**Kick-off: left drive wheel module for a slim robot vacuum**

Our customer makes sub-assemblies for appliance brands. It needs the left-hand sprung, motor-driven wheel module; a pair drives and steers each vacuum. It will build 200,000 left modules a year on its own lines and keep the tooling for years, so piece cost outweighs tool cost. Aim for 6 dollars a module in parts and assembly.

**Drive**
- 0.11 N m at the wheel and 0.37 m/s at 14.4 V, drawing no more than 3.6 W.
- 0.56 N m at stall on a full 16.8 V pack.
- Climb a 12 mm threshold.
- Roll by hand when unpowered.
- Report direction, and distance to 1 mm.

**Loads**
- This wheel carries 1.1 kg of the vacuum.
- A hand leaning on the vacuum puts 50 N on the upper stop.

**Size**
- With the wheel raised: at most 75 mm from floor to top, 62 mm wide and 115 mm long, without the lead.
- At most 150 g.
- At least 20 mm of vertical wheel travel.

**Chassis, fixed; positions with the wheel raised**
- The module swings on a 4 mm pin. The wheel's centre is 53 mm ahead of the pin and 12 mm above it.
- A spring pulls forward with up to 15 N, 39 mm above the pin.
- The wheel-drop switch is pushed home at full droop, 44 mm above the pin and 11 mm ahead of it. It pushes back with up to 7 N.
- The upper stop is over the wheel's centre. A sill 26 mm from the pin, ahead of it and lower, ends the droop.
- The main board takes a six-way plug of 1.5 mm pitch, rated 1 A a contact, with 5 V for sensors.

**Use**
Floors with dust and hair, 1,000 running hours, and no whine above the suction fan.

The customer has stamping, moulding, die-casting, machining and assembly shops. Contract suppliers cover rubber, sintering, wire, springs, electronics, heat treatment and catalogue parts.

The designer's answer:

**What one wheel has to carry**

The wheel's share is 1.1 × 9.81 = 10.8 N. The spring presses the wheel down with up to 15 × 39.4 / 53.3 = 11 N, which about balances that share. A leaning hand adds 50 N, so the axle must take about 61 N at rest. At full droop the sill carries 15 × 39.4 / 26 = 23 N at most.

I choose a 61 mm tyre. On a 12 mm threshold the load acts 24.2 mm behind the edge, which asks for 10.8 × 0.0242 = 0.26 N m, under half the stall torque. Grip is the harder part, so the tread needs lugs that hook the edge. A 68 mm tyre would hook better, but it would use the whole height and run into the motor's sleeve unless the arm grew.

**Motor and wheel on the same side**

A motor in line with the wheel, across a gearbox, needs 40.1 mm for motor and rear shaft, 14 for the gearbox and 18.5 for wheel and fender. That is 73 mm against 62. I put motor and wheel side by side on the outboard face of a flat gearbox, which makes 55.4 mm from the cover's dome to the end of the motor shaft.

A brushless motor would last longer. With three phases, three position signals and their supply it needs eight wires, and the plug has six. It also costs more. I take a brushed 365-size motor, 27.7 mm across. Its 17 ohm winding draws 16.8 / 17 = 0.99 A at stall, nominally just inside the contact rating.

**Gearing 6,460 rpm down to 116**

At 0.25 A the motor gives (0.25 − 0.06) × 15 = 2.85 mN m. A worm would reduce this in one step, but the wheel could then hardly be rolled by hand. Three spur meshes would need about 46 teeth on the output gear and a gearbox 37 mm wide instead of 32, which costs clearance under the arm.

Four meshes of 15:39, 15:39, 13:39 and 12:33 give 55.8 to 1. At an assumed 72 % efficiency the wheel gets 0.11 N m running and 0.56 N m stalled. The centre distances add up to 56 mm. A zigzag folds them into 49.4 mm, about as close as tyre and motor sleeve allow.

The modules rise from 0.4 to 0.7 with the load. At stall the last mesh carries 0.56 / 0.01155 = 48 N, so the output gear is glass-filled nylon, 5.3 mm wide. The stepped gears are acetal, nylon and acetal, so that unlike materials always meet. They are moulded with their bores finished.

The first mesh meets 1,600 teeth a second, which is plainly audible. It is therefore helical at 15 degrees, with a hobbed brass pinion. The helical wheel is hobbed into its moulded gear, which avoids a mould with a turning cavity.

**An axle in two bronze bushes**

In running, the wheel's load puts about 18 N on the larger bush and the output gear's teeth up to 6 N more. Over 4 × 6 mm that is 1 MPa, at 0.024 m/s. That is light duty for oil-filled sintered bronze, good for some 1.8 MPa m/s, so ball bearings would add only cost. The bushes are 4 × 7 × 6 mm in the housing and 3 × 5 × 3 mm in the cover.

The wheel overhangs the larger bush by 9 mm from centre to centre. With a hand leaning on the vacuum the 3.94 mm journal sees 61 × 9 / 6.0 mm³ = 91 MPa, which case-hardened steel, yielding at some 600 MPa, takes easily. The axle is cold headed with a 5 mm hexagon, and the output gear slips onto this between a collar and a shim. A press fit would leave the nylon under standing stress.

**Fixing the wheel and its tyre**

A steel axle pressed straight into ABS would creep loose. A brass insert moulded into the hub takes the press of 0.03 mm. I estimate that it holds at least 1.7 N m, three times the stall torque; this is to be tested.

The natural rubber tyre is stretched 2.2 % over the rim. That grip alone would slip in a stall, so twelve teeth under the tyre's lip drive it from notches in the rim. A 0.7 mm barb keeps it on without glue. The tread has two rows of 24 lugs, half a pitch apart.

**One moulding that hangs, springs and switches**

Gearbox tray, motor sleeve, fender, pivot, spring hook and switch finger are one polycarbonate moulding. All of it draws along the shafts, so the mould needs no slides; this is where the piece price is won. Housing and cover weigh about 25 g. In die-cast aluminium with the same walls they would add some 30 g and break the mass limit.

A drafted pivot hole would bear on the pin only at its waist, so the pivot is reamed parallel to 4.05 mm over 18 mm. The arm can still rock 0.17 degrees each way.

The bump pad could sit on the tray, but there the 50 N would act 17 mm beside the wheel and twist the arm on its pin. I put it on the fender, within 1 mm of the wheel's middle plane. The fender's plate is backed to 2 mm, and a brace ties the band's end to the motor sleeve. I estimate 0.8 mm of bending under the hand, with 1.6 mm free over the tyre.

The cover closes the tray with a lip and five thread-forming screws. It also steadies the free ends of the gear pins.

**Hair out, grease in**

A rubbing seal would cost torque. Instead a disc on the housing stands 3.3 mm deep inside the hub's rim, with 0.7 mm of radial gap. The grease and the bushes' oil are ester-free PAO, since esters craze polycarbonate.

**Pulses and the lead**

A 12-pole magnet on the motor's rear shaft passes two Hall latches. That gives 24 edges a turn, or 1,338 a wheel turn, each worth 0.14 mm. The board is soldered to the motor's tags. Its socket is 28 mm from the pivot and moves about 12 mm over the full swing, which a loose loop of six wires takes up. Two wires feed the motor, two feed the sensors and two return the pulses.

**Assembly and service**

1. Fit pinion, board and magnet to the motor. Slide it into its sleeve until a peg finds the hole in its face, and screw it on from inside the empty tray.
2. Press in the housing's bush and the gear pins.
3. Pass the axle through with output gear and shim. Press the wheel on between the axle's free end and the insert, so that no plastic bears the force.
4. Drop in the second, first and third gears. The third wheel overlaps the second wheel and the output gear, so it goes last.
5. Fit the cover with its bush, then the pad and the lead.

Tyre, lead and the three stepped gears can be replaced. The wheel is pressed on for good, so a worn housing bush or output gear means a new module.

**Check against the brief**

- Running torque, speed and power: not shown yet. 0.11 N m, 0.37 m/s and 14.4 × 0.25 = 3.6 W need an efficiency of at least 69 %, which is to be tested.
- Stall torque: open. 0.56 N m takes the whole of the assumed 72 %; if tests give less, the gears' losses must come down, as current and speed have no room.
- Contact current: 0.99 A with a nominal winding, with almost no margin, so not assured. A winding 2 % low in resistance, or 5 °C colder, would exceed 1 A, so resistance needs incoming inspection, and the customer must be asked for a current limit in the vacuum's bridge.
- 12 mm threshold: the torque suffices; grip is to be tested. Friction alone would have to reach 24.2 / 18.5 = 1.3, so if the lugs don't hook, the tread must change.
- Rolling by hand: an estimated 0.9 mN m of motor drag × 55.8 / 0.72 / 30.5 mm = 2.3 N at the tyre; to be tested.
- Direction: met, by two channels.
- Distance to 1 mm: met while rolling one way, at 0.14 mm an edge. On reversing, play in the hexagon and between the teeth takes about 0.4 mm each at the tread, and the stepped gears' 0.1 mm on their pins up to about 0.5 mm more. That makes up to 1.3 mm, a miss until hexagon and pins fit closer; to be tested.
- Wheel travel: met, 23.6 mm over 25 degrees, for 20.
- Size: met. Height is 68 mm of 75, width 55.4 mm of 62 and length 102 mm of 115, or 105 mm over the whole swing.
- Mass: met, about 130 g of 150.
- Wheel load of 1.1 kg: met by the axle and bush figures above.
- 50 N on the stop: the axle holds; the fender's bending is to be tested.
- Spring, 15 N: the hook is to be tested.
- Switch, 7 N: the finger gives an estimated 0.35 mm, which the switch setting must allow for; to be tested.
- Chassis points and plug: met. The wheel's centre is 53.3 mm ahead of the pin and 11.7 above it, the spring's eye 39.1 above, and the finger's striker 11 ahead and 44 above at full droop. The pad is over the wheel's centre, the sill at 26 mm, and the plug has six ways at 1.5 mm.
- 1,000 hours, dust, hair and noise: to be tested. Motor brushes and the output gear's teeth, at an estimated 69 MPa in a stall, are the likeliest limits.
- 6 dollars: not costed. The brushed motor, slide-free housing, moulded gears and plain bushes serve it. Piece prices, and the cavities and cycle times for 200,000 a year, must be worked out before release.

design.py (build123d, millimetres) builds the pieces and their assembly, and ends with product, the parts list, where each made piece names the folder of its shop programs. Its other words: bodies: what moves as one, the first standing still; joins: how the copies of a body hold; joints: a tree, each at 0 in the pose drawn; holds_by: the pair that keeps a setting, or hand, or load; couples: gears, screws, belts and cables; cables: drawn only; order: each copy with the way it comes from, and how far; show: about six seconds of the product at work; stands: false if it is held, hung or bolted down; mounted: what a wall, door or bench holds; hosted: borne by the machine named in part_of; part_of: the larger machine; yearly: how many are made in a year; spec: the ratings, loads, sizes and flows of such a product; drives: what moves each axis; tools: tool points with their payload. Part 1 of 2:

FILE: design.py
"""Left drive wheel module of a slim robot vacuum.

The arm's frame: origin on the axle in the cover's face, X along the arm from the motor to the wheel,
Y toward the fender, Z out of the cover.
"""
import math
from typing import NamedTuple

from build123d import *


def polar(radius, angle, origin=(0, 0)):
    return origin[0] + radius * math.cos(math.radians(angle)), origin[1] + radius * math.sin(math.radians(angle))


def bearing(start, end):
    return math.degrees(math.atan2(end[1] - start[1], end[0] - start[0]))


def lean(height, angle):
    """How far a drafted side leans over a height."""
    return abs(height) * math.tan(math.radians(angle))


class Teeth(NamedTuple):
    """A ring of involute teeth between two levels of the arm."""
    module: float
    count: int
    shift: float
    low: float
    high: float
    helix: float = 0

    @property
    def pitch_r(self):
        return self.module * self.count / 2 / math.cos(math.radians(self.helix))

    @property
    def tip_r(self):
        return self.pitch_r + self.module * (1 + self.shift)

    @property
    def root_r(self):
        return self.pitch_r - self.module * (1.25 - self.shift)

    def twist(self, height):
        return math.degrees(height * math.tan(math.radians(self.helix)) / self.pitch_r)


class Pin(NamedTuple):
    """A gear's pin, with the levels of its top and of the boss under the gear."""
    at: tuple
    diameter: float
    length: float
    top: float
    boss_top: float

    @property
    def foot(self):
        return self.top - self.length


ARM_ANGLE = 37
AXLE_HEIGHT = 56.5
SWING = 25  # suspension travel, 24 mm at the wheel

# Walls, draft and fits of the mouldings
WALL = 1.5
DRAFT = 1
RIB_DRAFT = 0.75
RIB, TIE = 1, 1.2
INSIDE_R = 0.5
LEAD_IN = 0.3
SLIP = 0.1  # the play of a moulded seat that only locates
PIN_PRESS, PIN_RELIEF = 0.02, 0.1  # over the three flats of a pin's seat, and the room a side between them
BUSH_PRESS = 0.02  # 6 and 8 MPa in the two round seats, whose core pins are lapped to suit the first shots
SOCKET_LEAD_IN = 0.4

# Gear train, 55.8 : 1 in four meshes
PRESSURE_ANGLE = 20
THINNING = 0.05  # taken off each tooth for backlash
ROOT_FILLET = 0.38  # in modules, as on the ISO 53 rack
PINION = Teeth(0.4, 15, 0.3, -7.7, -2.7, helix=15)
FIRST_WHEEL = Teeth(0.4, 39, -0.3, -6.1, -3.1, helix=-15)
FIRST_PINION = Teeth(0.5, 15, 0.4, -10.2, FIRST_WHEEL.low)
SECOND_WHEEL = Teeth(0.5, 39, -0.4, -10.1, -6.9)
SECOND_PINION = Teeth(0.6, 13, 0.3, SECOND_WHEEL.high, -3)
THIRD_WHEEL = Teeth(0.6, 39, -0.3, -6.3, -3.1)
THIRD_PINION = Teeth(0.7, 12, 0.4, -12.1, THIRD_WHEEL.low)
OUTPUT_WHEEL = Teeth(0.7, 33, -0.4, -12.1, -6.8)
GEAR_WEB, GEAR_RIM, GEAR_HUB_WALL = 1.6, 1.3, 1.2
GATES, GATE_D, GATE_R, PIP_DRAFT = 3, 1, 4.2, 8  # a stepped gear's ring of pin gates
END_PLAY = 0.15  # at each end of a gear and of the axle
PIN_PLAY = 0.1

# Axes
AXLE_AT = (0, 0)
THIRD_AT = polar(OUTPUT_WHEEL.pitch_r + THIRD_PINION.pitch_r, 187.5)
SECOND_AT = polar(THIRD_WHEEL.pitch_r + SECOND_PINION.pitch_r, 157.5, THIRD_AT)
FIRST_AT = polar(SECOND_WHEEL.pitch_r + FIRST_PINION.pitch_r, 223, SECOND_AT)
MOTOR_AT = polar(FIRST_WHEEL.pitch_r + PINION.pitch_r, 148.5, FIRST_AT)
PIVOT_AT = (-51, -19.5)

# Gearbox
CASE_R = 16
CASE_ENDS = (-45, -1.8)
CASE_EDGE = 0.6
CASE_WALL = 1.8
SEAM = -6.5
CASE_BACK = -14
FLOOR = CASE_BACK + WALL
LIP_W, LIP_H, LIP_PLAY, LIP_DRAFT = 0.6, 1, 0.15, 3
GEAR_ROOM = 0.4
SCREWS_AT = [(-55.8, -6), (-42.7, 8.7), (-28.7, -12.5), (-10.2, 12.6), (4.1, -14.7)]
SCREW_TIES = [209, 90, 270, 90, 291]  # the way from each boss to the nearest wall
FREE_BOSS_AT = SCREWS_AT[1]  # stands clear of the wall, on a rib
SCREW_D, SCREW_LENGTH, SCREW_PILOT, SCREW_HOLE, PILOT_END = 2, 9, 1.7, 2.3, -13
SCREW_SEAT, SEAT_R, SEAT_DRAFT = -3.4, 2.7, 7
COVER_BOSS_R, HOUSING_BOSS_R = 3.4, 2.3
EAR_AT, EAR_R, EAR_BLEND = SCREWS_AT[-1], 3.6, 1.5
RAISED, RAISED_DRAFT, RAISED_EDGE = 0.4, 10, 0.2
DISC_R, AXLE_MARK_R, PIN_MARK_R, DOME_R, DOME_H, DOME_EDGE = 13.2, 4.3, 3.2, 3, 1.3, 1.1
SOCKET_R, SOCKET_END, SOCKET_FLOOR, PIN_ROOM = 2.5, -2.7, -0.7, 0.2  # the cover's pin sockets
RING_RIB_R = 9.5

# Gear pins. The first stands on the motor's face and reaches up into the cover's dome
PINS = [Pin(FIRST_AT, 2, 14, 0, FIRST_PINION.low - END_PLAY),
        Pin(SECOND_AT, 2, 14, SOCKET_FLOOR - PIN_ROOM, FIRST_PINION.low - END_PLAY),
        Pin(THIRD_AT, 2.5, 16, SOCKET_FLOOR - PIN_ROOM, THIRD_PINION.low - END_PLAY)]
PIN_BOSS_WALL = 1.3

# Motor, size 365
MOTOR_FACE = CASE_BACK
CAN_D, CAN_LENGTH = 27.7, 32.6
END_CAP = 2
MOTOR_TURN = -10  # leaves a driver room beside the first gear
ARMATURE_D, ARMATURE_FROM, ARMATURE_TO, COMMUTATOR_D = 18, 4, 23, 6
PILOT_D, PILOT_H, TAIL_BOSS_D, TAIL_BOSS_H = 10, 2.5, 8, 2.2
SHAFT_D, SHAFT_TAIL = 2.3, 7.5
SHAFT_SEAT_D = SHAFT_D - 0.02
MOTOR_SCREW_D, MOTOR_SCREW_LENGTH, MOTOR_SCREW_PITCH, MOTOR_THREAD = 2.5, 4, 16, 3.5
MOTOR_HOLES = [(0, side * MOTOR_SCREW_PITCH / 2) for side in (1, -1)]
PEG_D, PEG_H, PEG_PLAY, PEG_OFF, PEG_ANGLE = 1.8, 1.5, 0.2, 11, 180  # clocks the motor by the one locating hole in its face
CAN_NOTCHES, CAN_NOTCH_W, CAN_NOTCH_H, CAN_WALL = (143, 293), 3, 1.4, 0.8  # the can's rim is notched where it keys the end cap
TAG_PITCH, TAG_W, TAG_T, TAG_H, TAG_SHOULDER = 22.8, 2, 0.4, 3.2, 0.7

# Motor sleeve, finger, hook and pivot
SLEEVE_R, SLEEVE_BORE_R, SLEEVE_TOP, SLEEVE_END = 16.1, CAN_D / 2 + 0.15, -12, -27
LAND_FROM, LAND_TO, LAND_RISE = 117, 164, 0.2  # the raised land under the finger
FINGER_TIP, FINGER_ANGLE, FINGER_LENGTH, FINGER_T = (-67.9, 23.8), 118, 16, 1.6
FINGER_TOP, FINGER_BACK = -19.5, -25
STRIKER_END, STRIKER_RISE, STRIKER_TOP, STRIKER_EDGE = 7.3, 0.9, -20.3, 0.6  # lengths count from the finger's tip
STRIKER_RUN_OUT = 10
GUSSET_FROM, GUSSET_TO, GUSSET_RISE, GUSSET_TOP = 6, 17.2, 3.9, -21.5
HOOK_TOP, HOOK_NOSE_R, HOOK_JAW_R = -8.6, 0.9, 0.4
HOOK_EYE, HOOK_EYE_D, HOOK_GAP, HOOK_GAP_ANGLE = (-51.6, 19.9), 2.4, 1.3, 218
HOOK_NOSE, HOOK_CROWN, HOOK_BACK = (-53.8, 23), (-49.5, 23.7), (-46.7, 22)
HOOK_FEET = [(-45.7, 18.4), (-44.9, 16.9), (-43.2, 16)]
PIVOT_R, PIVOT_TOP, PIVOT_END, PIVOT_DRAFT = 4, -6.5, -24.5, 1.5
PIVOT_BORE = 4.05  # reamed parallel from end to end; on the chassis' 4 mm pin the arm rocks 0.17 degrees each way
PIVOT_CORE, PIVOT_CORE_DRAFT = 3.6, 0.6  # the waist of the bore as moulded
PIVOT_WEB, PIVOT_WEB_TOP, PIVOT_WEB_LENGTH = 1.2, -7.5, 9

# Fender
FENDER_R, FENDER_END, FENDER_EDGE = 34, -32.5, 0.9
FENDER_FROM, FENDER_CUT, FENDER_TO = 22.7, 20, 165
PLATE_BACK = CASE_BACK - WALL
BACKING_FROM, BACKING_T, BACKING_RAMP, BACKING_COVE = 24, 0.5, 1.5, 1.2  # thickens the plate outside the hub's ring, and runs into the band
BRACE_T, BRACE_LENGTH, BRACE_SLOPE = 1.8, 4.2, 1.3  # ties the band's end to the motor sleeve
LEDGE_ANGLE, LEDGE_TOP, LEDGE_LENGTH, LEDGE_RIM, PAD_SINK = 98.5, 35, 16.4, 1, 0.5
PAD_LENGTH, PAD_WIDTH, PAD_T, PAD_FRONT, PAD_CORNER = 12.5, 15, 2.5, -16.3, 0.6
GUARD_R, GUARD_END = 19.3, -19.5  # the disc that stands inside the hub's rim and keeps hair out

# Axle and bushes
JOURNAL_PLAY = 0.06
HOUSING_BUSH = (4, 7, 6)  # ISO 2795: bore, outside, length
COVER_BUSH = (3, 5, 3)
COVER_BUSH_END = SOCKET_FLOOR - COVER_BUSH[2]
BUSH_BOSS_WALL, BUSH_EDGE = 1.6, 0.2
BUSH_GUIDE = 1.5  # the drafted length that starts the housing's bush square in its seat
SHIM = (4, 8, 0.2)  # DIN 988; its thickness sets the axle's end play
COLLAR_D = 6.2
INSERT_BORE, INSERT_PRESS = 3.5, 0.03  # steel in brass: an h6 seat stays tight in an H7 bore
HUB_SEAT_D = INSERT_BORE + INSERT_PRESS  # ground plain, and 0.47 under the bore of the bush that it passes
GEAR_SEAT_AF = 5  # the hexagon by which the output gear drives the axle
GEAR_SEAT_R = 2.8  # over its blunted corners
GEAR_SEAT_PLAY, GEAR_SEAT_CORNER, OUTPUT_HUB_R = 0.03, 0.5, 4.9  # the gear slips on, and is shut in between collar and shim

# Wheel
TYRE_R, TYRE_W, WHEEL_MID = 30.5, 15, -24.5
LUGS, LUG_TIP, LUG_PHASE = 24, 2.5, 2
NOTCH_ROOT, SHOULDER_ROOT, SHOULDER_W, NOTCH_FLOOR = 28.2, 27, 2.5, 2.4
RIM_R = 25.3
RIM_WALL, RIM_INSET, HUB_WEB = 1.5, 0.2, 2
HUB_ROOM_R, HUB_RING_R, HUB_RING_H = 20, 23.4, 0.8
HUB_BOSS_R, HUB_BOSS_TOP, HUB_RIBS, HUB_RIB_TOP = 5.5, 3.5, 6, 3
INSERT_D, INSERT_LENGTH, INSERT_GROOVE_D, INSERT_GROOVE_W = 6, HUB_BOSS_TOP + TYRE_W / 2, 5.2, 1.5
BEAD_H, BEAD_LAND, BEAD_RAMP = 0.7, 1.2, 2.5  # the barb round the rim that keeps the tyre on
RIM_LEAD_IN, RIM_LEAD_LENGTH, TYRE_LEAD_IN = 0.6, 1.6, 0.5
TYRE_LIP_T, TYRE_LIP_R = 1.5, 23.2  # stops on the rim's edge
KEYS, KEY_W, KEY_H, KEY_FLARE = 12, 3, 3, 15  # teeth under the lip, in notches of the rim's edge
TYRE_STRETCH = 0.022  # the bore is drawn as moulded, under the rim; stretched on, the tread stands 0.4 further out
AXLE_END = WHEEL_MID - TYRE_W / 2 + 0.5

# Encoder
BOARD_R, BOARD_T = 14.2, 1
BOARD_FLAT, BOARD_FLAT_ANGLE = 12.8, 52
TAB_W, TAB_REACH, TAB_TURN = 14.2, 19.6, -3
BOARD_HOLE_D, TAG_HOLE_D = TAIL_BOSS_D + 0.2, 2.3
TAG_HOLES = [polar(TAG_PITCH / 2, TAB_TURN - MOTOR_TURN + side) for side in (90, -90)]
MAGNET_D, MAGNET_T, MAGNET_HUB_D, MAGNET_HUB_H, MAGNET_GAP = 18, 2.5, 6, 1.5, 1.8
WAYS, WAY_PITCH = 6, 1.5  # JST ZH plug and socket
SOCKET_W, SOCKET_DEPTH, SOCKET_H = 12, 5, 3.7
PLUG_W, PLUG_LENGTH, PLUG_H, PLUG_FLANGE, PLUG_GRIP = 10.5, 4.6, 2.6, 0.6, 0.02
WIRE_D = 1.1
LEAD_BEND, CRIMP_DEPTH = 3.5, 1
WIRES = [  # colour, and the points of the arm's frame that the wire passes, from way 6 to way 1
    ("#24427f", [(-73, 6.5, -37), (-73, 10, -20.5), (-77.5, 12, -7), (-77, 5, 3)]),  # blue: channel B
    ("#17695f", [(-73, 5, -38), (-72, 9.5, -21), (-75, 13.5, -7.5), (-75.5, 6, 1.5)]),  # green: channel A
    ("#e0bb28", [(-73, 3.5, -38), (-71.5, 7.5, -22.5), (-73.5, 13, -7.5), (-74, 6, 0.5)]),  # yellow: sensors' 5 V
    ("#161616", [(-73, 2, -38), (-71, 5.5, -23.5), (-72, 11.5, -9), (-73, 6.5, -1)]),  # black: sensors' ground
    ("#161616", [(-73, 0.5, -38), (-71.5, 4, -23), (-74.5, 10, -9.5), (-74, 4.5, -2)]),  # black: motor -
    ("#b81f24", [(-73, -1, -38), (-71, 2, -23.5), (-73, 8.5, -10.5), (-73, 4, -3.5)]),  # red: motor +
]
PLUG_AT, PLUG_DIP, PLUG_YAW = (-54.8, -4.1), 50, 19

BOTTOM = (Align.CENTER, Align.CENTER, Align.MIN)
TOP = (Align.CENTER, Align.CENTER, Align.MAX)


def level(z):
    return Plane.XY.offset(z)


def drafted(sketch, start, end, angle=DRAFT, mode=Mode.ADD):
    """Extrudes a sketch from one level to another; its sides lean in on the way."""
    way = (0, 0, end - start)
    body = Solid.extrude(Pos(0, 0, start) * sketch.face(), way)
    sides = body.faces() - body.faces().filter_by(Plane.XY)
    add(body.draft(sides, Plane((0, 0, start), z_dir=way), angle), mode=mode)


def post(at, radius, start, end, angle=0, mode=Mode.ADD):
    """A round boss or hole from one level to another; it narrows on the way by the angle."""
    height = abs(end - start)
    with Locations(Plane((*at, start), x_dir=(1, 0, 0), z_dir=(0, 0, end - start))):
        if angle:
            Cone(radius, radius - lean(height, angle), height, align=BOTTOM, mode=mode)
        else:
            Cylinder(radius, height, align=BOTTOM, mode=mode)


def mouth_chamfer(at, diameter, mouth, floor, lead_in=LEAD_IN):
    post(at, diameter / 2 + lead_in, mouth, mouth + math.copysign(2 * lead_in, floor - mouth), 45, Mode.SUBTRACT)


def seat(at, diameter, mouth, floor, angle=0, lead_in=LEAD_IN):
    """A bore with a chamfer at its mouth."""
    post(at, diameter / 2, mouth, floor, angle, Mode.SUBTRACT)
    mouth_chamfer(at, diameter, mouth, floor, lead_in)


def grip(pin):
    """A deep round seat with three narrow flats: a tight pin crushes them and spares the boss, and a slack one still stands upright for the cover."""
    with BuildPart(mode=Mode.PRIVATE) as room:
        with BuildSketch(level(pin.foot)):
            with Locations(pin.at):
                RegularPolygon((pin.diameter - PIN_PRESS) / 2, 3, major_radius=False)
        extrude(amount=pin.boss_top - pin.foot)
        post(pin.at, pin.diameter / 2 + PIN_RELIEF, pin.boss_top, pin.foot, RIB_DRAFT, Mode.INTERSECT)
    add(room.part, mode=Mode.SUBTRACT)
    mouth_chamfer(pin.at, pin.diameter, pin.boss_top, pin.foot)


def turned(profile, at=AXLE_AT, mode=Mode.ADD, rounded=()):
    """Revolves an outline of (radius, level) about an upright axis; rounded names the corners that get a fillet."""
    with BuildSketch(Plane.XZ, mode=Mode.PRIVATE) as section:
        with BuildLine():
            Polyline(*profile, close=True)
        make_face()
        if rounded:
            fillet([section.vertices().sort_by_distance(corner)[0] for corner in rounded], INSIDE_R)
    add(Pos(*at) * revolve(section.sketch, Axis.Z, mode=Mode.PRIVATE), mode=mode)


def case_outline(z, inset=0, ear=False):
    """The gearbox in plan at a level."""
    grow = lean(z, DRAFT)
    with BuildSketch() as outline:
        with Locations((sum(CASE_ENDS) / 2, 0)):
            SlotCenterToCenter(CASE_ENDS[1] - CASE_ENDS[0], 2 * (CASE_R + grow - inset))
        if ear:
            with Locations(EAR_AT):
                Circle(EAR_R + grow)
            corners = [v for v in outline.vertices() if abs(math.dist((v.X, v.Y), EAR_AT) - EAR_R - grow) < 1e-3]
            fillet(corners, EAR_BLEND - grow)
    return outline.sketch


def bar(start, angle, length, width, round_start=False):
    """A strip in plan, from a point along an angle."""
    with BuildSketch() as strip:
        with Locations(Location((*start, 0), angle)):
            Rectangle(length, width, align=(Align.MIN, Align.CENTER))
            if round_start:
                Circle(width / 2)
    return strip.sketch


def sector(at, radius, start, end):
    with BuildSketch() as wedge:
        with BuildLine():
            arc = CenterArc(at, radius, start, end - start)
            Polyline(arc @ 1, at, arc @ 0)
        make_face()
    return wedge.sketch


def fender_outline(inner_r):
    """The fender in plan, outside a radius; its open end is cut a little off the radial."""
    tip = polar(FENDER_R, FENDER_FROM)
    with BuildSketch() as outline:
        with BuildLine():
            arc = CenterArc(AXLE_AT, FENDER_R, FENDER_FROM, FENDER_TO - FENDER_FROM)
            Polyline(arc @ 1, polar(CASE_R / 2, FENDER_TO), polar(CASE_R / 2 - FENDER_R, FENDER_CUT, tip), tip)
        make_face()
        if inner_r:
            Circle(inner_r, mode=Mode.SUBTRACT)
    return outline.sketch


def make_housing(unreamed=False):
    """Gearbox tray, motor sleeve, fender, pivot, spring hook and switch finger in one moulding."""
    with BuildPart() as housing:
        # Tray
        drafted(case_outline(CASE_BACK, ear=True), CASE_BACK, SEAM)

        # Motor sleeve, with the land that carries the finger
        post(MOTOR_AT, SLEEVE_R, SLEEVE_TOP, SLEEVE_END, DRAFT)
        land_r = SLEEVE_R + LAND_RISE + lean(FINGER_BACK - SLEEVE_TOP, DRAFT)
        drafted(sector(MOTOR_AT, land_r, LAND_FROM, LAND_TO), FINGER_BACK, SLEEVE_TOP)

        # Finger for the wheel-drop switch; its striker runs out over the gusset, so that the blade is nowhere left alone
        with BuildPart() as finger:
            drafted(bar(FINGER_TIP, FINGER_ANGLE + 180, FINGER_LENGTH, FINGER_T), FINGER_BACK, FINGER_TOP)
            fillet(finger.edges().group_by(Axis.Z)[-1].sort_by(Axis.Y)[-1], 1)
        along_finger, face = Location((*FINGER_TIP, 0), FINGER_ANGLE + 180), FINGER_T / 2
        with BuildSketch(mode=Mode.PRIVATE) as striker:
            Polygon((LEAD_IN, 0), (STRIKER_RUN_OUT, 0), (STRIKER_RUN_OUT, face - 0.1), (STRIKER_END, face + STRIKER_RISE), (LEAD_IN, face + STRIKER_RISE), align=None)
            fillet(striker.vertices().group_by(Axis.Y)[-1], STRIKER_EDGE)
        drafted(along_finger * striker.sketch, FINGER_BACK, STRIKER_TOP)
        with BuildSketch(mode=Mode.PRIVATE) as gusset:
            Polygon((GUSSET_FROM, 0), (GUSSET_FROM, 0.1 - face), (GUSSET_TO, -face - GUSSET_RISE), (GUSSET_TO, 0), align=None)
        drafted(along_finger * gusset.sketch, FINGER_BACK, GUSSET_TOP)

        # Spring hook
        with BuildSketch(mode=Mode.PRIVATE) as hook:
            root = (HOOK_NOSE[0] - LEAD_IN, CASE_R - 2 * WALL - 1)
            with BuildLine():
                Polyline(HOOK_FEET[-1], (HOOK_FEET[-1][0], root[1]), root, HOOK_NOSE)
                crown = ThreePointArc(HOOK_NOSE, HOOK_CROWN, HOOK_BACK)
                TangentArc(HOOK_BACK, HOOK_FEET[0], tangent=crown % 1)
                ThreePointArc(*HOOK_FEET)
            make_face()
            fillet(hook.vertices().sort_by_distance((*HOOK_NOSE, 0))[0], HOOK_NOSE_R)
        drafted(hook.sketch, SLEEVE_TOP, HOOK_TOP)
        post(HOOK_EYE, HOOK_EYE_D / 2, HOOK_TOP, SLEEVE_TOP, DRAFT, Mode.SUBTRACT)
        drafted(bar(HOOK_EYE, HOOK_GAP_ANGLE, 2 * HOOK_EYE_D, HOOK_GAP), HOOK_TOP, SLEEVE_TOP, mode=Mode.SUBTRACT)
        mouth = (*polar(HOOK_EYE_D + HOOK_GAP, HOOK_GAP_ANGLE, HOOK_EYE), (HOOK_TOP + SLEEVE_TOP) / 2)
        fillet(sorted(housing.edges(), key=lambda edge: math.dist(edge.center(), mouth))[:2], HOOK_JAW_R)

        # Pivot: a tube on a lug, tied to the tray by two webs
        lug = bar(PIVOT_AT, 90, PIVOT_WEB_LENGTH, 2 * PIVOT_R, round_start=True)
        drafted(lug, SLEEVE_TOP, PIVOT_END, PIVOT_DRAFT)
        with BuildPart():
            drafted(lug, SLEEVE_TOP, PIVOT_WEB_TOP, PIVOT_DRAFT)
            drafted(bar(PIVOT_AT, 90, 2 * PIVOT_WEB_LENGTH, 2 * (PIVOT_R - PIVOT_WEB)), PIVOT_WEB_TOP, SLEEVE_TOP, mode=Mode.SUBTRACT)
        post(PIVOT_AT, PIVOT_R - LEAD_IN, SLEEVE_TOP, PIVOT_TOP, DRAFT)
        if not unreamed:
            post(PIVOT_AT, PIVOT_BORE / 2, PIVOT_TOP, PIVOT_END, mode=Mode.SUBTRACT)
        for end in (PIVOT_TOP, PIVOT_END):
            post(PIVOT_AT, PIVOT_CORE / 2 + lean(end - SLEEVE_TOP, PIVOT_CORE_DRAFT), end, SLEEVE_TOP, PIVOT_CORE_DRAFT, Mode.SUBTRACT)
            mouth_chamfer(PIVOT_AT, PIVOT_BORE, end, SLEEVE_TOP)

        # Fender: side plate, band, and the ledge with its rimmed bed for the bump pad
        ledge = bar(polar(FENDER_R - 3 * WALL, LEDGE_ANGLE), LEDGE_ANGLE, LEDGE_TOP - FENDER_R + 3 * WALL, LEDGE_LENGTH)
        with BuildPart() as plate:
            extrude(Pos(0, 0, PLATE_BACK) * fender_outline(0), amount=WALL)
            fillet(plate.edges().group_by(Axis.Z)[-1].filter_by(GeomType.CIRCLE), FENDER_EDGE)
        with BuildPart() as step:
            extrude(Pos(0, 0, PLATE_BACK) * ledge, amount=WALL)
            fillet(step.edges().group_by(Axis.Z)[-1], CASE_EDGE)
        with BuildSketch(mode=Mode.PRIVATE) as band:
            add([fender_outline(0), ledge])
            Circle(FENDER_R - WALL, mode=Mode.SUBTRACT)
        drafted(band.sketch, PLATE_BACK, FENDER_END, RIB_DRAFT)
        bed = bar(polar(LEDGE_TOP - PAD_SINK - lean(FENDER_END - PLATE_BACK, RIB_DRAFT), LEDGE_ANGLE), LEDGE_ANGLE, WALL, LEDGE_LENGTH - 2 * LEDGE_RIM)
        drafted(bed, FENDER_END, PAD_FRONT + LEAD_IN, RIB_DRAFT, Mode.SUBTRACT)

        # The backing of the plate and the brace at the band's end carry the pad's load
        band_r, backing = FENDER_R - WALL, PLATE_BACK - BACKING_T
        with BuildPart():
            turned([(BACKING_FROM, PLATE_BACK), (BACKING_FROM + BACKING_RAMP, backing), (band_r - BACKING_COVE, backing),
                    (band_r + 0.2, backing - BACKING_COVE), (band_r + 0.2, PLATE_BACK)])
            drafted(fender_outline(0), PLATE_BACK, FENDER_END, RIB_DRAFT, Mode.INTERSECT)
        band_end = polar(band_r + BRACE_T / 2 + 0.05, FENDER_TO)
        across = bearing(band_end, MOTOR_AT)
        with BuildPart():
            drafted(bar(band_end, across, BRACE_LENGTH, BRACE_T, round_start=True), CASE_BACK, FENDER_END, RIB_DRAFT)
            split(bisect_by=Plane((*polar(BRACE_LENGTH, across, band_end), SLEEVE_END + LEAD_IN), z_dir=(*polar(-BRACE_SLOPE, across), 1)))

        # Round the axle the tray's wall runs on to the guard disc, hollow behind the floor
        ring_r = GUARD_R - lean(WALL, DRAFT)
        with BuildPart():
            drafted(case_outline(PLATE_BACK, ear=True), PLATE_BACK, CASE_BACK)
            with BuildSketch(level(PLATE_BACK)):
                Circle(ring_r)
                add(fender_outline(0))
            extrude(amount=WALL, mode=Mode.INTERSECT)
        post(AXLE_AT, GUARD_R, PLATE_BACK, PLATE_BACK - WALL, DRAFT)
        with BuildSketch(level(CASE_BACK)):
            add(case_outline(CASE_BACK, CASE_WALL))
            Circle(FENDER_R - WALL, mode=Mode.INTERSECT)
        extrude(amount=-2 * WALL, mode=Mode.SUBTRACT)
        with BuildPart():
            turned([(ring_r - WALL, CASE_BACK), (ring_r, CASE_BACK), (ring_r, PLATE_BACK - WALL), (ring_r - 0.1, GUARD_END), (ring_r - WALL + 0.2, GUARD_END)])
            with BuildSketch(level(CASE_BACK)):
                Circle(FENDER_R)
                add(case_outline(CASE_BACK, WALL / 2), mode=Mode.SUBTRACT)
            extrude(amount=-WALL, mode=Mode.SUBTRACT)

        # The lip that keeps the grease in at the seam, broken at the screws
        with BuildPart():
            drafted(case_outline(SEAM, CASE_WALL - LIP_W), SEAM, SEAM + LIP_H, LIP_DRAFT)
            drafted(case_outline(SEAM, CASE_WALL - lean(LIP_H, LIP_DRAFT)), SEAM + LIP_H, SEAM, LIP_DRAFT, Mode.SUBTRACT)
            for at in SCREWS_AT:
                post(at, COVER_BOSS_R + 0.6, SEAM + LIP_H, SEAM, LIP_DRAFT, Mode.SUBTRACT)

        # Gear room, less the screw bosses and their ties
        with BuildPart(mode=Mode.SUBTRACT) as room:
            drafted(case_outline(SEAM, CASE_WALL), SEAM, FLOOR, RIB_DRAFT)
            fillet(room.edges().group_by(Axis.Z)[0], INSIDE_R)
            for at, tie in zip(SCREWS_AT, SCREW_TIES):
                if at == FREE_BOSS_AT:
                    drafted(bar(at, tie, CASE_R / 2, TIE), FLOOR, SEAM, RIB_DRAFT, Mode.SUBTRACT)
                    post(at, HOUSING_BOSS_R, FLOOR, SEAM, RIB_DRAFT, Mode.SUBTRACT)
                else:
                    drafted(bar(at, tie, CASE_R / 2, 2 * HOUSING_BOSS_R, round_start=True), FLOOR, SEAM, RIB_DRAFT, Mode.SUBTRACT)
        post(THIRD_AT, THIRD_WHEEL.tip_r + GEAR_ROOM, SEAM + LIP_H, FLOOR, RIB_DRAFT, Mode.SUBTRACT)
        for at in SCREWS_AT:
            seat(at, SCREW_PILOT + lean(SEAM - FLOOR, RIB_DRAFT), SEAM, CASE_BACK if at == EAR_AT else PILOT_END, RIB_DRAFT)

        # Motor bore, pilot, peg and screw holes
        seat(MOTOR_AT, 2 * (SLEEVE_BORE_R + lean(SLEEVE_END - MOTOR_FACE, RIB_DRAFT)), SLEEVE_END, MOTOR_FACE, RIB_DRAFT)
        coring = bar(MOTOR_AT, bearing(MOTOR_AT, PIVOT_AT), SLEEVE_R - RIB, PIVOT_R + RIB)
        drafted(coring, SLEEVE_END, MOTOR_FACE, RIB_DRAFT, Mode.SUBTRACT)
        seat(MOTOR_AT, PILOT_D + SLIP, MOTOR_FACE, FLOOR)
        turned([(0, MOTOR_FACE), (PEG_D / 2, MOTOR_FACE), (PEG_D / 2, MOTOR_FACE - PEG_H + LEAD_IN), (PEG_D / 2 - LEAD_IN, MOTOR_FACE - PEG_H),
                (0, MOTOR_FACE - PEG_H)], polar(PEG_OFF, MOTOR_TURN + PEG_ANGLE, MOTOR_AT))
        for side in (90, -90):
            post(polar(MOTOR_SCREW_PITCH / 2, MOTOR_TURN + side, MOTOR_AT), MOTOR_SCREW_D / 2 + 0.2, MOTOR_FACE, FLOOR, mode=Mode.SUBTRACT)

        # Seats of the gear pins and of the axle's bush
        for pin in PINS:
            post(pin.at, pin.diameter / 2 + PIN_BOSS_WALL, FLOOR, pin.boss_top, DRAFT)
        _, second, third = PINS
        post(SECOND_AT, second.diameter / 2 + PIN_BOSS_WALL, CASE_BACK, second.foot - RIB, DRAFT)
        to_guard = GUARD_R - WALL / 2 - math.dist(AXLE_AT, THIRD_AT)
        boss = bar(THIRD_AT, bearing(AXLE_AT, THIRD_AT), to_guard, third.diameter + 2 * PIN_BOSS_WALL, round_start=True)
        drafted(boss, CASE_BACK, third.foot - RIB)
        bore, outside, length = HOUSING_BUSH
        post(AXLE_AT, outside / 2 + BUSH_BOSS_WALL, CASE_BACK, FLOOR - length - RIB, DRAFT)
        with PolarLocations(0, 6, 30) as spokes:
            ribs = [bar(AXLE_AT, place.orientation.Z, GUARD_R - WALL / 2, RIB) for place in spokes.locations]
        with BuildPart():
            for rib in ribs:
                drafted(rib, CASE_BACK, PLATE_BACK - WALL, RIB_DRAFT)
            extrude(Pos(0, 0, CASE_BACK) * case_outline(CASE_BACK, WALL / 2), amount=-2 * WALL, mode=Mode.INTERSECT)
        for pin in PINS:
            grip(pin)
        seat(AXLE_AT, outside - BUSH_PRESS + 2 * lean(BUSH_GUIDE, DRAFT), FLOOR, FLOOR - BUSH_GUIDE, DRAFT)
        post(AXLE_AT, (outside - BUSH_PRESS) / 2, FLOOR - BUSH_GUIDE, FLOOR - length, mode=Mode.SUBTRACT)
        post(AXLE_AT, bore / 2 + 0.4, FLOOR - length, FLOOR - length - RIB, mode=Mode.SUBTRACT)
    return housing.part


def make_cover():
    with BuildPart() as cover:
        drafted(case_outline(SEAM, ear=True), SEAM, 0)
        fillet(cover.edges().group_by(Axis.Z)[-1], CASE_EDGE)

        # Raised faces over the shafts and the third wheel
        for at, radius in ((THIRD_AT, DISC_R), (AXLE_AT, AXLE_MARK_R), (SECOND_AT, PIN_MARK_R)):
            with BuildPart() as disc:
                post(at, radius, 0, RAISED, RAISED_DRAFT)
                fillet(disc.edges().group_by(Axis.Z)[-1], RAISED_EDGE)
        post(FIRST_AT, DOME_R, 0, DOME_H, 5)
        fillet(cover.edges().group_by(Axis.Z)[-1], DOME_EDGE)

        # Gear room and the rebate for the lip, less the screw bosses
        with BuildPart(mode=Mode.SUBTRACT) as room:
            drafted(case_outline(SEAM, CASE_WALL), SEAM, -WALL)
            fillet(room.edges().group_by(Axis.Z)[-1], INSIDE_R)
            extrude(Pos(0, 0, SEAM) * case_outline(SEAM, CASE_WALL - LIP_W - LIP_PLAY), amount=LIP_H + LIP_PLAY)
            for at, tie in zip(SCREWS_AT, SCREW_TIES):
                post(at, COVER_BOSS_R, -WALL, SEAM, DRAFT, Mode.SUBTRACT)
                drafted(bar(at, tie, CASE_R / 2, TIE), -WALL, SEAM + LIP_H + LIP_PLAY, mode=Mode.SUBTRACT)
            post(THIRD_AT, THIRD_WHEEL.tip_r + GEAR_ROOM, SEAM, -WALL, RIB_DRAFT)
            post(AXLE_AT, OUTPUT_WHEEL.tip_r + GEAR_ROOM, SEAM, SEAM + GEAR_ROOM, RIB_DRAFT)

        # Pin sockets, bush seat and the ring rib that stiffens the raised disc
        for pin in PINS:
            post(pin.at, SOCKET_R, -WALL, SOCKET_END, DRAFT)
            seat(pin.at, pin.diameter + SLIP, SOCKET_END, pin.top + PIN_ROOM, lead_in=SOCKET_LEAD_IN)
        outside, boss_end = COVER_BUSH[1], COVER_BUSH_END + END_PLAY
        with BuildPart():
            post(AXLE_AT, outside / 2 + BUSH_BOSS_WALL, -WALL, boss_end, DRAFT)
            post(THIRD_AT, THIRD_WHEEL.tip_r + LEAD_IN, boss_end, SOCKET_END, mode=Mode.SUBTRACT)
        seat(AXLE_AT, outside - BUSH_PRESS, boss_end, SOCKET_FLOOR)
        turned([(RING_RIB_R, -WALL), (RING_RIB_R - 0.05, SOCKET_END), (RING_RIB_R - RIB, SOCKET_END), (RING_RIB_R - RIB - 0.05, -WALL)], THIRD_AT)

        # Screw seats
        for at in SCREWS_AT:
            post(at, SEAT_R + lean(RAISED, SEAT_DRAFT), RAISED, SCREW_SEAT, SEAT_DRAFT, Mode.SUBTRACT)
            post(at, SCREW_HOLE / 2, SCREW_SEAT, SEAM, mode=Mode.SUBTRACT)
    return cover.part


def tooth_outline(teeth):
    """Involute teeth with rounded roots in plan, with one tooth on +X."""
    pressure = math.atan(math.tan(math.radians(PRESSURE_ANGLE)) / math.cos(math.radians(teeth.helix)))
    base_r = teeth.pitch_r * math.cos(pressure)
    half = (math.pi / 2 + 2 * teeth.shift * math.tan(math.radians(PRESSURE_ANGLE))) / teeth.count - THINNING / 2 / teeth.pitch_r

    def half_angle(radius):
        roll = math.acos(min(base_r / radius, 1))
        return math.degrees(half + math.tan(pressure) - pressure - math.tan(roll) + roll)

    start_r, step = max(base_r, teeth.root_r), 360 / teeth.count
    radii = [start_r + (teeth.tip_r - start_r) * (k / 4) ** 1.5 for k in range(5)]
    if start_r - teeth.root_r > 0.01:
        radii.insert(0, teeth.root_r)
    flank = [(radius, half_angle(radius)) for radius in radii]
    with BuildSketch() as outline:
        with BuildLine():
            for middle in (k * step for k in range(teeth.count)):
                rising = Spline([polar(radius, middle - angle) for radius, angle in flank])
                falling = Spline([polar(radius, middle + angle) for radius, angle in reversed(flank)])
                ThreePointArc(rising @ 1, polar(teeth.tip_r, middle), falling @ 0)
                ThreePointArc(falling @ 1, polar(flank[0][0], middle + step / 2), polar(flank[0][0], middle + step - flank[0][1]))
        make_face()
        fillet([v for v in outline.vertices() if math.hypot(v.X, v.Y) < teeth.root_r + 0.02], ROOT_FILLET * teeth.module)
    return outline.sketch


def toothed(teeth):
    """Adds a ring of teeth; a helical one has its tooth on +X at its lower face."""
    outline, width = Pos(0, 0, teeth.low) * tooth_outline(teeth), teeth.high - teeth.low
    if teeth.helix:
        add(Solid.extrude_linear_with_rotation(outline.face(), (0, 0, teeth.low), (0, 0, width), teeth.twist(width)))
    else:
        extrude(outline, amount=width, dir=(0, 0, 1))


def dish(inner_r, outer_r, face, floor):
    """Cores a wheel out from one face, between hub and rim."""
    side = lean(face - floor, 3)
    corners = [(outer_r - side, floor), (inner_r + side, floor)]
    turned([(inner_r, face), (outer_r, face), *corners], mode=Mode.SUBTRACT, rounded=corners)


def gate_places(wheel, radius, pitches=0.5):
    """A ring of pin gates, each in line with a tooth gap, so that the flows meet in the middle of a tooth and not at its root."""
    return [polar(radius, 360 * (k / GATES + pitches / wheel.count)) for k in range(GATES)]


def stepped_gear(wheel, pinion, pin, uncut=False):
    """A wheel and a pinion in one, free on its pin between the housing's boss and the cover's socket."""
    bore, low, high = pin.diameter + PIN_PLAY, pin.boss_top + END_PLAY, SOCKET_END - END_PLAY
    hub_r, rim_r = bore / 2 + GEAR_HUB_WALL, wheel.root_r - GEAR_RIM
    face, floor, end = (wheel.high, wheel.low + GEAR_WEB, high) if pinion.low < wheel.low else (wheel.low, wheel.high - GEAR_WEB, low)
    with BuildPart() as gear:
        if uncut:
            post(AXLE_AT, wheel.tip_r, wheel.low, wheel.high)
        else:
            toothed(wheel)
        dish(hub_r, rim_r, face, floor)
        toothed(pinion)
        post(AXLE_AT, hub_r, low, high)
        seat(AXLE_AT, bore, low, high)

        # The gates break off on pips in the dish, clear of the hub's thrust face
        for at in gate_places(wheel, GATE_R):
            post(at, GATE_D / 2 + lean(end - floor, PIP_DRAFT), floor, end, PIP_DRAFT)
    return gear.part


def make_first_gear(uncut=False):
    # The helical wheel is hobbed on the moulding, for want of a turning cavity
    return stepped_gear(FIRST_WHEEL, FIRST_PINION, PINS[0], uncut)


def make_second_gear():
    return stepped_gear(SECOND_WHEEL, SECOND_PINION, PINS[1])


def make_third_gear():
    return stepped_gear(THIRD_WHEEL, THIRD_PINION, PINS[2])


def make_output_gear():
    hub_r, rim_r = OUTPUT_HUB_R, OUTPUT_WHEEL.root_r - GEAR_RIM
    web_top = OUTPUT_WHEEL.low + 2
    with BuildPart() as gear:
        toothed(OUTPUT_WHEEL)
        dish(hub_r, rim_r, OUTPUT_WHEEL.high, web_top)
        for k in range(6):
            drafted(bar(AXLE_AT, 60 * k, rim_r + RIB / 2, TIE), web_top, OUTPUT_WHEEL.high - 0.5)
        with BuildSketch(level(OUTPUT_WHEEL.high)) as bore:
            RegularPolygon((GEAR_SEAT_AF + GEAR_SEAT_PLAY) / 2, 6, major_radius=False)
            fillet(bore.vertices(), GEAR_SEAT_CORNER)
        extrude(amount=OUTPUT_WHEEL.low - OUTPUT_WHEEL.high, mode=Mode.SUBTRACT)
        mouth_chamfer(AXLE_AT, GEAR_SEAT_AF, OUTPUT_WHEEL.high, OUTPUT_WHEEL.low)
    return gear.part


def make_pinion():
    with BuildPart() as pinion:
        toothed(PINION)
        turned([(0, PINION.low), (PINION.tip_r - LEAD_IN, PINION.low), (PINION.tip_r + 1, PINION.low + 1 + LEAD_IN),
                (PINION.tip_r + 1, PINION.high - 1 - LEAD_IN), (PINION.tip_r - LEAD_IN, PINION.high), (0, PINION.high)], mode=Mode.INTERSECT)
        seat(AXLE_AT, SHAFT_SEAT_D, PINION.low, PINION.high)
    return pinion.part


def axle_profile(stock=0):
    """(radius, level) from the cover's end to the wheel's; stock is what the grinder takes off the journals and the seat."""
    top_r, main_r, seat_r = (diameter / 2 + stock for diameter in (COVER_BUSH[0] - JOURNAL_PLAY, HOUSING_BUSH[0] - JOURNAL_PLAY, HUB_SEAT_D))
    top, collar, shoulder = SOCKET_FLOOR - 0.5, COVER_BUSH_END - END_PLAY, FLOOR + SHIM[2] + END_PLAY
    step = WHEEL_MID + HUB_BOSS_TOP - LEAD_IN + INSERT_PRESS / 2  # this cone stops in the mouth of the insert
    return [(0, top), (top_r - LEAD_IN, top), (top_r, top - LEAD_IN), (top_r, collar), (COLLAR_D / 2 - LEAD_IN, collar),
            (COLLAR_D / 2, collar - LEAD_IN), (COLLAR_D / 2, OUTPUT_WHEEL.high), (GEAR_SEAT_R, OUTPUT_WHEEL.high),
            (GEAR_SEAT_R, shoulder + 0.2), (GEAR_SEAT_AF / 2 - 0.05, shoulder), (main_r, shoulder), (main_r, step + main_r - seat_r),
            (seat_r, step), (seat_r, AXLE_END + 0.8), (seat_r - LEAD_IN, AXLE_END), (0, AXLE_END)]


def make_axle():
    """Two ground journals, a collar, a hexagon for the output gear and a ground seat for the hub's insert."""
    with BuildPart() as axle:
        turned(axle_profile())
        with BuildSketch(level(OUTPUT_WHEEL.high)):
            Circle(COLLAR_D)
            RegularPolygon(GEAR_SEAT_AF / 2, 6, major_radius=False, mode=Mode.SUBTRACT)
        extrude(amount=FLOOR - OUTPUT_WHEEL.high, mode=Mode.SUBTRACT)
    return axle.part


def plain_bush(bore, outside, length):
    with BuildPart() as bush:
        post(AXLE_AT, outside / 2, 0, length)
        post(AXLE_AT, bore / 2, 0, length, mode=Mode.SUBTRACT)
        chamfer(bush.edges().filter_by(GeomType.CIRCLE), BUSH_EDGE)
    return bush.part


def make_housing_bush():
    return plain_bush(*HOUSING_BUSH)


def make_cover_bush():
    return plain_bush(*COVER_BUSH)


def make_shim():
    bore, outside, thickness = SHIM
    with BuildPart() as shim:
        post(AXLE_AT, outside / 2, 0, thickness)
        post(AXLE_AT, bore / 2 + 0.03, 0, thickness, mode=Mode.SUBTRACT)
    return shim.part


def rim_keys(inner_r, outer_r, mode):
    """The flared teeth under the tyre's lip, or their notches in the rim's edge: they clock the tyre and drive it"""
    with BuildSketch(Plane.YZ.offset(inner_r), mode=Mode.PRIVATE) as section:
        with Locations((0, TYRE_LIP_T - TYRE_W / 2)):
            Trapezoid(KEY_W + 2 * lean(KEY_H, KEY_FLARE), KEY_H, 90 - KEY_FLARE, align=(Align.CENTER, Align.MIN))
    key = extrude(section.sketch, amount=outer_r - inner_r, dir=(1, 0, 0), mode=Mode.PRIVATE)
    with PolarLocations(0, KEYS):
        add(key, mode=mode)


def bead_outline(radius):
    """The barb on the rim, or its groove in the tyre: a ramp toward the wheel's outer face, a land and a square back."""
    return [(radius, -BEAD_LAND - BEAD_RAMP), (radius + BEAD_H, -BEAD_LAND), (radius + BEAD_H, 0), (radius, 0)]


def insert_outline():
    """The outside of the hub's insert, as (radius, level) about the wheel's middle plane."""
    low, radius = -TYRE_W / 2, INSERT_D / 2
    groove = [low + (INSERT_LENGTH + side * INSERT_GROOVE_W) / 2 for side in (-1, 1)]
    return [(0, low), (radius, low), (radius, groove[0]), (INSERT_GROOVE_D / 2, groove[0]), (INSERT_GROOVE_D / 2, groove[1]),
            (radius, groove[1]), (radius, HUB_BOSS_TOP), (0, HUB_BOSS_TOP)]


def make_hub_insert():
    """The brass sleeve that is moulded into the hub, and takes the axle's press in place of the plastic."""
    with BuildPart() as insert:
        # A straight knurl on both sides of the groove drives the hub
        turned(insert_outline())
        seat(AXLE_AT, INSERT_BORE, HUB_BOSS_TOP, -TYRE_W / 2)
    return insert.part


def make_hub():
    """A dished wheel about its middle plane: open toward the gearbox, plain outside."""
    side, slope = TYRE_W / 2, lean(TYRE_W, RIB_DRAFT)
    rim_edge, rim_side, rim_end, web, ring = RIM_R - slope / 2, side - RIM_INSET, TYRE_LIP_T - side, HUB_WEB - side, side + HUB_RING_H
    groove_in, groove_out = HUB_ROOM_R + RIM_WALL - slope, rim_edge - RIM_WALL + slope
    groove_floor = [(groove_in + slope, ring - 2), (groove_out - slope, ring - 2)]
    dish_floor = [(HUB_ROOM_R - slope, web), (HUB_BOSS_R, web)]
    lead_in = [(rim_edge - RIM_LEAD_IN, rim_end), (rim_edge, rim_end + RIM_LEAD_LENGTH)]
    with BuildPart() as hub:
        turned([(0, -side), (groove_in, -side), *groove_floor, (groove_out, rim_end), *lead_in, *bead_outline(RIM_R), (rim_edge, rim_side),
                (HUB_RING_R, rim_side), (HUB_RING_R - 0.5, ring), (HUB_ROOM_R + LEAD_IN, ring), (HUB_ROOM_R, ring - LEAD_IN), *dish_floor,
                (HUB_BOSS_R - slope, HUB_BOSS_TOP), (0, HUB_BOSS_TOP)], rounded=groove_floor + dish_floor)
        for k in range(HUB_RIBS):
            drafted(bar(AXLE_AT, 360 / HUB_RIBS * k, HUB_ROOM_R + RIM_WALL / 2, TIE), web, HUB_RIB_TOP, RIB_DRAFT)
        rim_keys(TYRE_LIP_R, RIM_R + BEAD_H, Mode.SUBTRACT)
        turned(insert_outline(), mode=Mode.SUBTRACT)
    return hub.part


def notch_outline(root_r, z, narrower=0):
    """The gap between two lugs, on +X."""
    mouth_x, mouth_y = polar(TYRE_R, 180 / LUGS - math.degrees(LUG_TIP / 2 / TYRE_R))
    floor_y, foot_x = NOTCH_FLOOR / 2 - narrower, root_r + 0.5
    flare = (mouth_y - narrower - floor_y) / (mouth_x - foot_x)
    with BuildSketch(level(z)) as notch:
        with BuildLine():
            rim = [(TYRE_R + 0.5, side * (floor_y + flare * (TYRE_R + 0.5 - foot_x))) for side in (1, -1)]
            Polyline((foot_x, floor_y), *rim, (foot_x, -floor_y))
            ThreePointArc((foot_x, -floor_y), (root_r, 0), (foot_x, floor_y))
        make_face()
    return notch.sketch


def make_tyre():
    """Two rows of lugs, half a pitch apart. It goes on mouth first, and snaps over the rim's barb as its lip meets the rim's edge."""
    side = TYRE_W / 2
    bore_r, lip = RIM_R * (1 - TYRE_STRETCH), TYRE_LIP_T - side
    with BuildPart() as tyre:
        turned([(TYRE_LIP_R, lip), (TYRE_LIP_R, -side), (TYRE_R - 0.1, -side), (TYRE_R, 0), (TYRE_R - 0.1, side), (bore_r + TYRE_LEAD_IN, side),
                (bore_r, side - 2 * TYRE_LEAD_IN), *reversed(bead_outline(bore_r)), (bore_r, lip)])
        rim_keys(TYRE_LIP_R + LEAD_IN, bore_r + LEAD_IN, Mode.ADD)
        for row, start in ((1, 180 / LUGS), (-1, 0)):
            sections = [notch_outline(SHOULDER_ROOT, row * side), notch_outline(NOTCH_ROOT - 0.2, row * (side - SHOULDER_W), 0.05),
                        notch_outline(NOTCH_ROOT, 0, 0.15)]
            notch = loft(sections, ruled=True, mode=Mode.PRIVATE)
            with PolarLocations(0, LUGS, start):
                add(notch, mode=Mode.SUBTRACT)
    return tyre.part


def make_bump_pad():
    with BuildPart() as pad:
        with BuildSketch():
            RectangleRounded(PAD_LENGTH, PAD_WIDTH, PAD_CORNER)
        extrude(amount=PAD_T)
    return pad.part


def make_motor():
    """The can, from its mounting face at z = 0."""
    tail, can_r = -CAN_LENGTH, CAN_D / 2
    with BuildPart() as motor:
        turned([(SHAFT_D / 2 + 0.02, PILOT_H), (PILOT_D / 2 - 0.5, PILOT_H), (PILOT_D / 2, PILOT_H - 0.5), (PILOT_D / 2, 0), (can_r - 0.6, 0),
                (can_r, -0.6), (can_r, tail + END_CAP), (can_r - 0.2, tail + END_CAP), (can_r - 0.2, tail),
                (TAIL_BOSS_D / 2, tail), (TAIL_BOSS_D / 2, tail - TAIL_BOSS_H), (SHAFT_D / 2 + 0.02, tail - TAIL_BOSS_H)])
        post(AXLE_AT, ARMATURE_D / 2 + 0.4, -ARMATURE_FROM + 0.2, tail + END_CAP, mode=Mode.SUBTRACT)
        for at in MOTOR_HOLES:
            post(at, MOTOR_SCREW_D / 2, 0, -MOTOR_THREAD, mode=Mode.SUBTRACT)
        post(polar(PEG_OFF, PEG_ANGLE), (PEG_D + PEG_PLAY) / 2, 0, -PEG_H - 0.5, mode=Mode.SUBTRACT)
        with Locations(*[Location((*polar(can_r, angle), tail), angle) for angle in CAN_NOTCHES]):
            Box(2 * CAN_WALL, CAN_NOTCH_W, 2 * CAN_NOTCH_H, mode=Mode.SUBTRACT)
        with Locations((0, TAG_PITCH / 2, tail), (0, -TAG_PITCH / 2, tail)):
            Box(2 * TAG_W, TAG_W, TAG_SHOULDER, align=TOP)
            Box(TAG_W, TAG_T, TAG_H, align=TOP)
    return motor.part


def make_motor_shaft():
    front, rear, radius = PINION.high - MOTOR_FACE, -CAN_LENGTH - SHAFT_TAIL, SHAFT_D / 2
    with BuildPart() as shaft:
        turned([(0, front), (radius - 0.2, front), (radius, front - 0.2), (radius, rear + 0.2), (radius - 0.2, rear), (0, rear)])
        post(AXLE_AT, ARMATURE_D / 2, -ARMATURE_FROM, -ARMATURE_TO)
        post(AXLE_AT, COMMUTATOR_D / 2, -ARMATURE_TO, END_CAP - CAN_LENGTH + 0.2)
    return shaft.part


def board_outline():
    """Seen from the parts' side; the tab points to -X."""
    with BuildSketch() as outline:
        Circle(BOARD_R)
        add(bar(AXLE_AT, 180, TAB_REACH, TAB_W))
        fillet([v for v in outline.vertices() if -TAB_REACH + 1 < v.X < 0], 1)
        add(bar(polar(BOARD_FLAT, BOARD_FLAT_ANGLE), BOARD_FLAT_ANGLE, BOARD_R, 2 * BOARD_R), mode=Mode.SUBTRACT)
    return outline.sketch


def make_encoder_board():
    with BuildPart() as board:
        extrude(board_outline(), amount=BOARD_T)
        post(AXLE_AT, BOARD_HOLE_D / 2, 0, BOARD_T, mode=Mode.SUBTRACT)
        for at in TAG_HOLES:
            post(at, TAG_HOLE_D / 2, 0, BOARD_T, mode=Mode.SUBTRACT)
    return board.part

def make_encoder_magnet():
    with BuildPart() as magnet:
        post(AXLE_AT, MAGNET_D / 2, 0, MAGNET_T)
        post(AXLE_AT, MAGNET_HUB_D / 2, MAGNET_T, MAGNET_T + MAGNET_HUB_H)
        seat(AXLE_AT, SHAFT_SEAT_D, 0, MAGNET_T + MAGNET_HUB_H)
    return magnet.part


def way_offset(k):
    return (k - (WAYS - 1) / 2) * WAY_PITCH


def plug_section(tight=0):
    """The plug's nose in the YZ plane, with the two ribs that key it."""
    with BuildSketch(Plane.YZ) as section:
        Rectangle(PLUG_W - tight, PLUG_H - tight)
        with Locations(*[(side * (PLUG_W / 2 - 1), PLUG_H / 2) for side in (1, -1)]):
            Rectangle(0.6, 0.5)
    return section.sketch


def make_plug():
    """The wires enter at x = 0; the nose points to +X."""
    with BuildPart() as plug:
        extrude(plug_section(), amount=PLUG_LENGTH)
        Box(PLUG_FLANGE, PLUG_W + 0.6, PLUG_H + 0.6, align=(Align.MIN, Align.CENTER, Align.CENTER))
        with Locations(*[(PLUG_LENGTH / 2, side * PLUG_W / 2, row * (PLUG_H / 2 - 0.3)) for side in (1, -1) for row in (1, -1)]):
            Box(2.6, 0.6, 1, mode=Mode.SUBTRACT)  # leaves a catch rib on each flank
        with Locations(*[(0, way_offset(k), 0) for k in range(WAYS)]):
            Box(2 * CRIMP_DEPTH, WIRE_D + 0.1, WIRE_D + 0.5, mode=Mode.SUBTRACT)
        with Locations(*[(PLUG_LENGTH, way_offset(k), 0) for k in range(WAYS)]):
            Box(2, 0.6, 0.6, mode=Mode.SUBTRACT)
    return plug.part


def make_socket():
    """The mouth is at x = 0, about the plug's axis."""
    with BuildPart() as socket:
        Box(SOCKET_DEPTH, SOCKET_W, SOCKET_H, align=(Align.MIN, Align.CENTER, Align.CENTER))
        extrude(plug_section(PLUG_GRIP), amount=PLUG_LENGTH - PLUG_FLANGE, mode=Mode.SUBTRACT)
        with Locations(*[(SOCKET_DEPTH, way_offset(k), -SOCKET_H / 2) for k in range(WAYS)]):
            Box(1.5, 0.5, 0.3, align=(Align.MIN, Align.CENTER, Align.MIN))
        with Locations(*[(PLUG_LENGTH - PLUG_FLANGE, way_offset(k), 0) for k in range(WAYS)]):
            Box(1.8, 0.5, 0.5)
    return socket.part


def pan_screw(diameter, length, head_d, head_h, point):
    """A pan head with a cross recess; point: the length and the end diameter of the tip."""
    with BuildPart() as screw:
        post(AXLE_AT, head_d / 2, 0, head_h)
        fillet(screw.edges().group_by(Axis.Z)[-1], head_h / 2)
        turned([(0, 0), (diameter / 2, 0), (diameter / 2, point[0] - length), (point[1] / 2, -length), (0, -length)])
        with BuildPart(mode=Mode.SUBTRACT):
            with Locations((0, 0, head_h)):
                Box(head_d, head_d / 5, head_h, align=TOP)
                Box(head_d / 5, head_d, head_h, align=TOP)
            post(AXLE_AT, head_d / 3, head_h, head_h / 4, 35, Mode.INTERSECT)
    return screw.part


def make_cover_screw():
    return pan_screw(SCREW_D, SCREW_LENGTH, 3.8, 1.66, (1.6, 0.4))


def make_motor_screw():
    return pan_screw(MOTOR_SCREW_D, MOTOR_SCREW_LENGTH, 5, 2.1, (0.3, 1.9))


def dowel(diameter, length):
    with BuildPart() as pin:
        post(AXLE_AT, diameter / 2, 0, length)
        chamfer(pin.edges().filter_by(GeomType.CIRCLE), diameter / 10)
    return pin.part


def make_gear_pin():
    return dowel(PINS[0].diameter, PINS[0].length)


def make_third_pin():
    return dowel(PINS[2].diameter, PINS[2].length)


def meshed(teeth, at, mate, mate_at, mate_turn):
    """The turn of a gear at which its teeth stand in the gaps of its mate."""
    toward = bearing(mate_at, at)
    mate_turn += mate.twist(teeth.low - mate.low)
    return (toward + 180 - (180 - mate.count * (toward - mate_turn)) / teeth.count) % (360 / teeth.count)


THIRD_TURN = meshed(THIRD_PINION, THIRD_AT, OUTPUT_WHEEL, AXLE_AT, 0)
SECOND_TURN = meshed(SECOND_PINION, SECOND_AT, THIRD_WHEEL, THIRD_AT, THIRD_TURN)
FIRST_TURN = meshed(FIRST_PINION, FIRST_AT, SECOND_WHEEL, SECOND_AT, SECOND_TURN)
PINION_TURN = meshed(PINION, MOTOR_AT, FIRST_WHEEL, FIRST_AT, FIRST_TURN)

ARM = Pos(0, 0, AXLE_HEIGHT) * Rot(90, 0, 0) * Rot(0, 0, ARM_ANGLE)
MOTOR = ARM * Location((*MOTOR_AT, MOTOR_FACE), MOTOR_TURN)
WHEEL = ARM * Pos(0, 0, WHEEL_MID) * Rot(0, 0, LUG_PHASE)
BOARD = MOTOR * Pos(0, 0, -CAN_LENGTH - TAG_SHOULDER) * Rot(0, 0, TAB_TURN - MOTOR_TURN) * Rot(180, 0, 0)
SOCKET = BOARD * Pos(-TAB_REACH, 0, BOARD_T + SOCKET_H / 2)
BOARD_PLUG = SOCKET * Pos(-PLUG_FLANGE, 0, 0)
PLUG_LIFT = PLUG_LENGTH * math.sin(math.radians(PLUG_DIP)) + PLUG_H / 2 * math.cos(math.radians(PLUG_DIP))
FREE_PLUG = Pos(*PLUG_AT, PLUG_LIFT) * Rot(0, 0, -PLUG_YAW) * Rot(0, PLUG_DIP, 0)
PAD = (ARM * Rot(0, 0, LEDGE_ANGLE - 90) * Pos(0, LEDGE_TOP - PAD_SINK, PLATE_BACK) * Rot(-90 - RIB_DRAFT, 0, 0)
       * Pos(0, PLATE_BACK - PAD_FRONT + PAD_WIDTH / 2, 0))
OUT = [0, -1, 0]  # the arm's +Z
IN = [0, 1, 0]


def world(place, *point):
    return [round(v, 3) for v in (place * Pos(*point)).position]


def heading(start, end):
    return [round(v, 3) for v in (Vector(end) - Vector(start)).normalized()]


def wire(k, colour, passes):
    """One wire of the lead: out of the board's plug, along the motor, and down to the free plug."""
    y = way_offset(k)
    start, end = world(BOARD_PLUG, CRIMP_DEPTH, y, 0), world(FREE_PLUG, CRIMP_DEPTH, y, 0)
    points = [world(BOARD_PLUG, CRIMP_DEPTH - LEAD_BEND, y, -LEAD_BEND), *(world(ARM, *p) for p in passes), end]
    through = [["arm", start, heading(start, world(BOARD_PLUG, -1, y, 0))], ["arm", points[0], OUT]]
    for body, before, here, after in zip(("arm", "arm", "chassis", "chassis"), points, points[1:], points[2:]):
        through.append([body, here, heading(before, after)])
    through.append(["chassis", end, heading(end, world(FREE_PLUG, PLUG_LENGTH, y, 0))])
    return {"d": WIRE_D, "finish": f"{colour} plastic", "through": through}


def shaft(name, at):
    return {"name": name, "type": "hinge", "on": "arm", "moves": name, "at": world(ARM, *at, SEAM), "axis": OUT}


def mesh(follows, drive, follower, driver, copies):
    return {"follows": follows, "drive": drive, "ratio": -driver.count / follower.count, "between": copies}


def copies(piece, count):
    return [f"{piece}-{k + 1}" for k in range(count)]
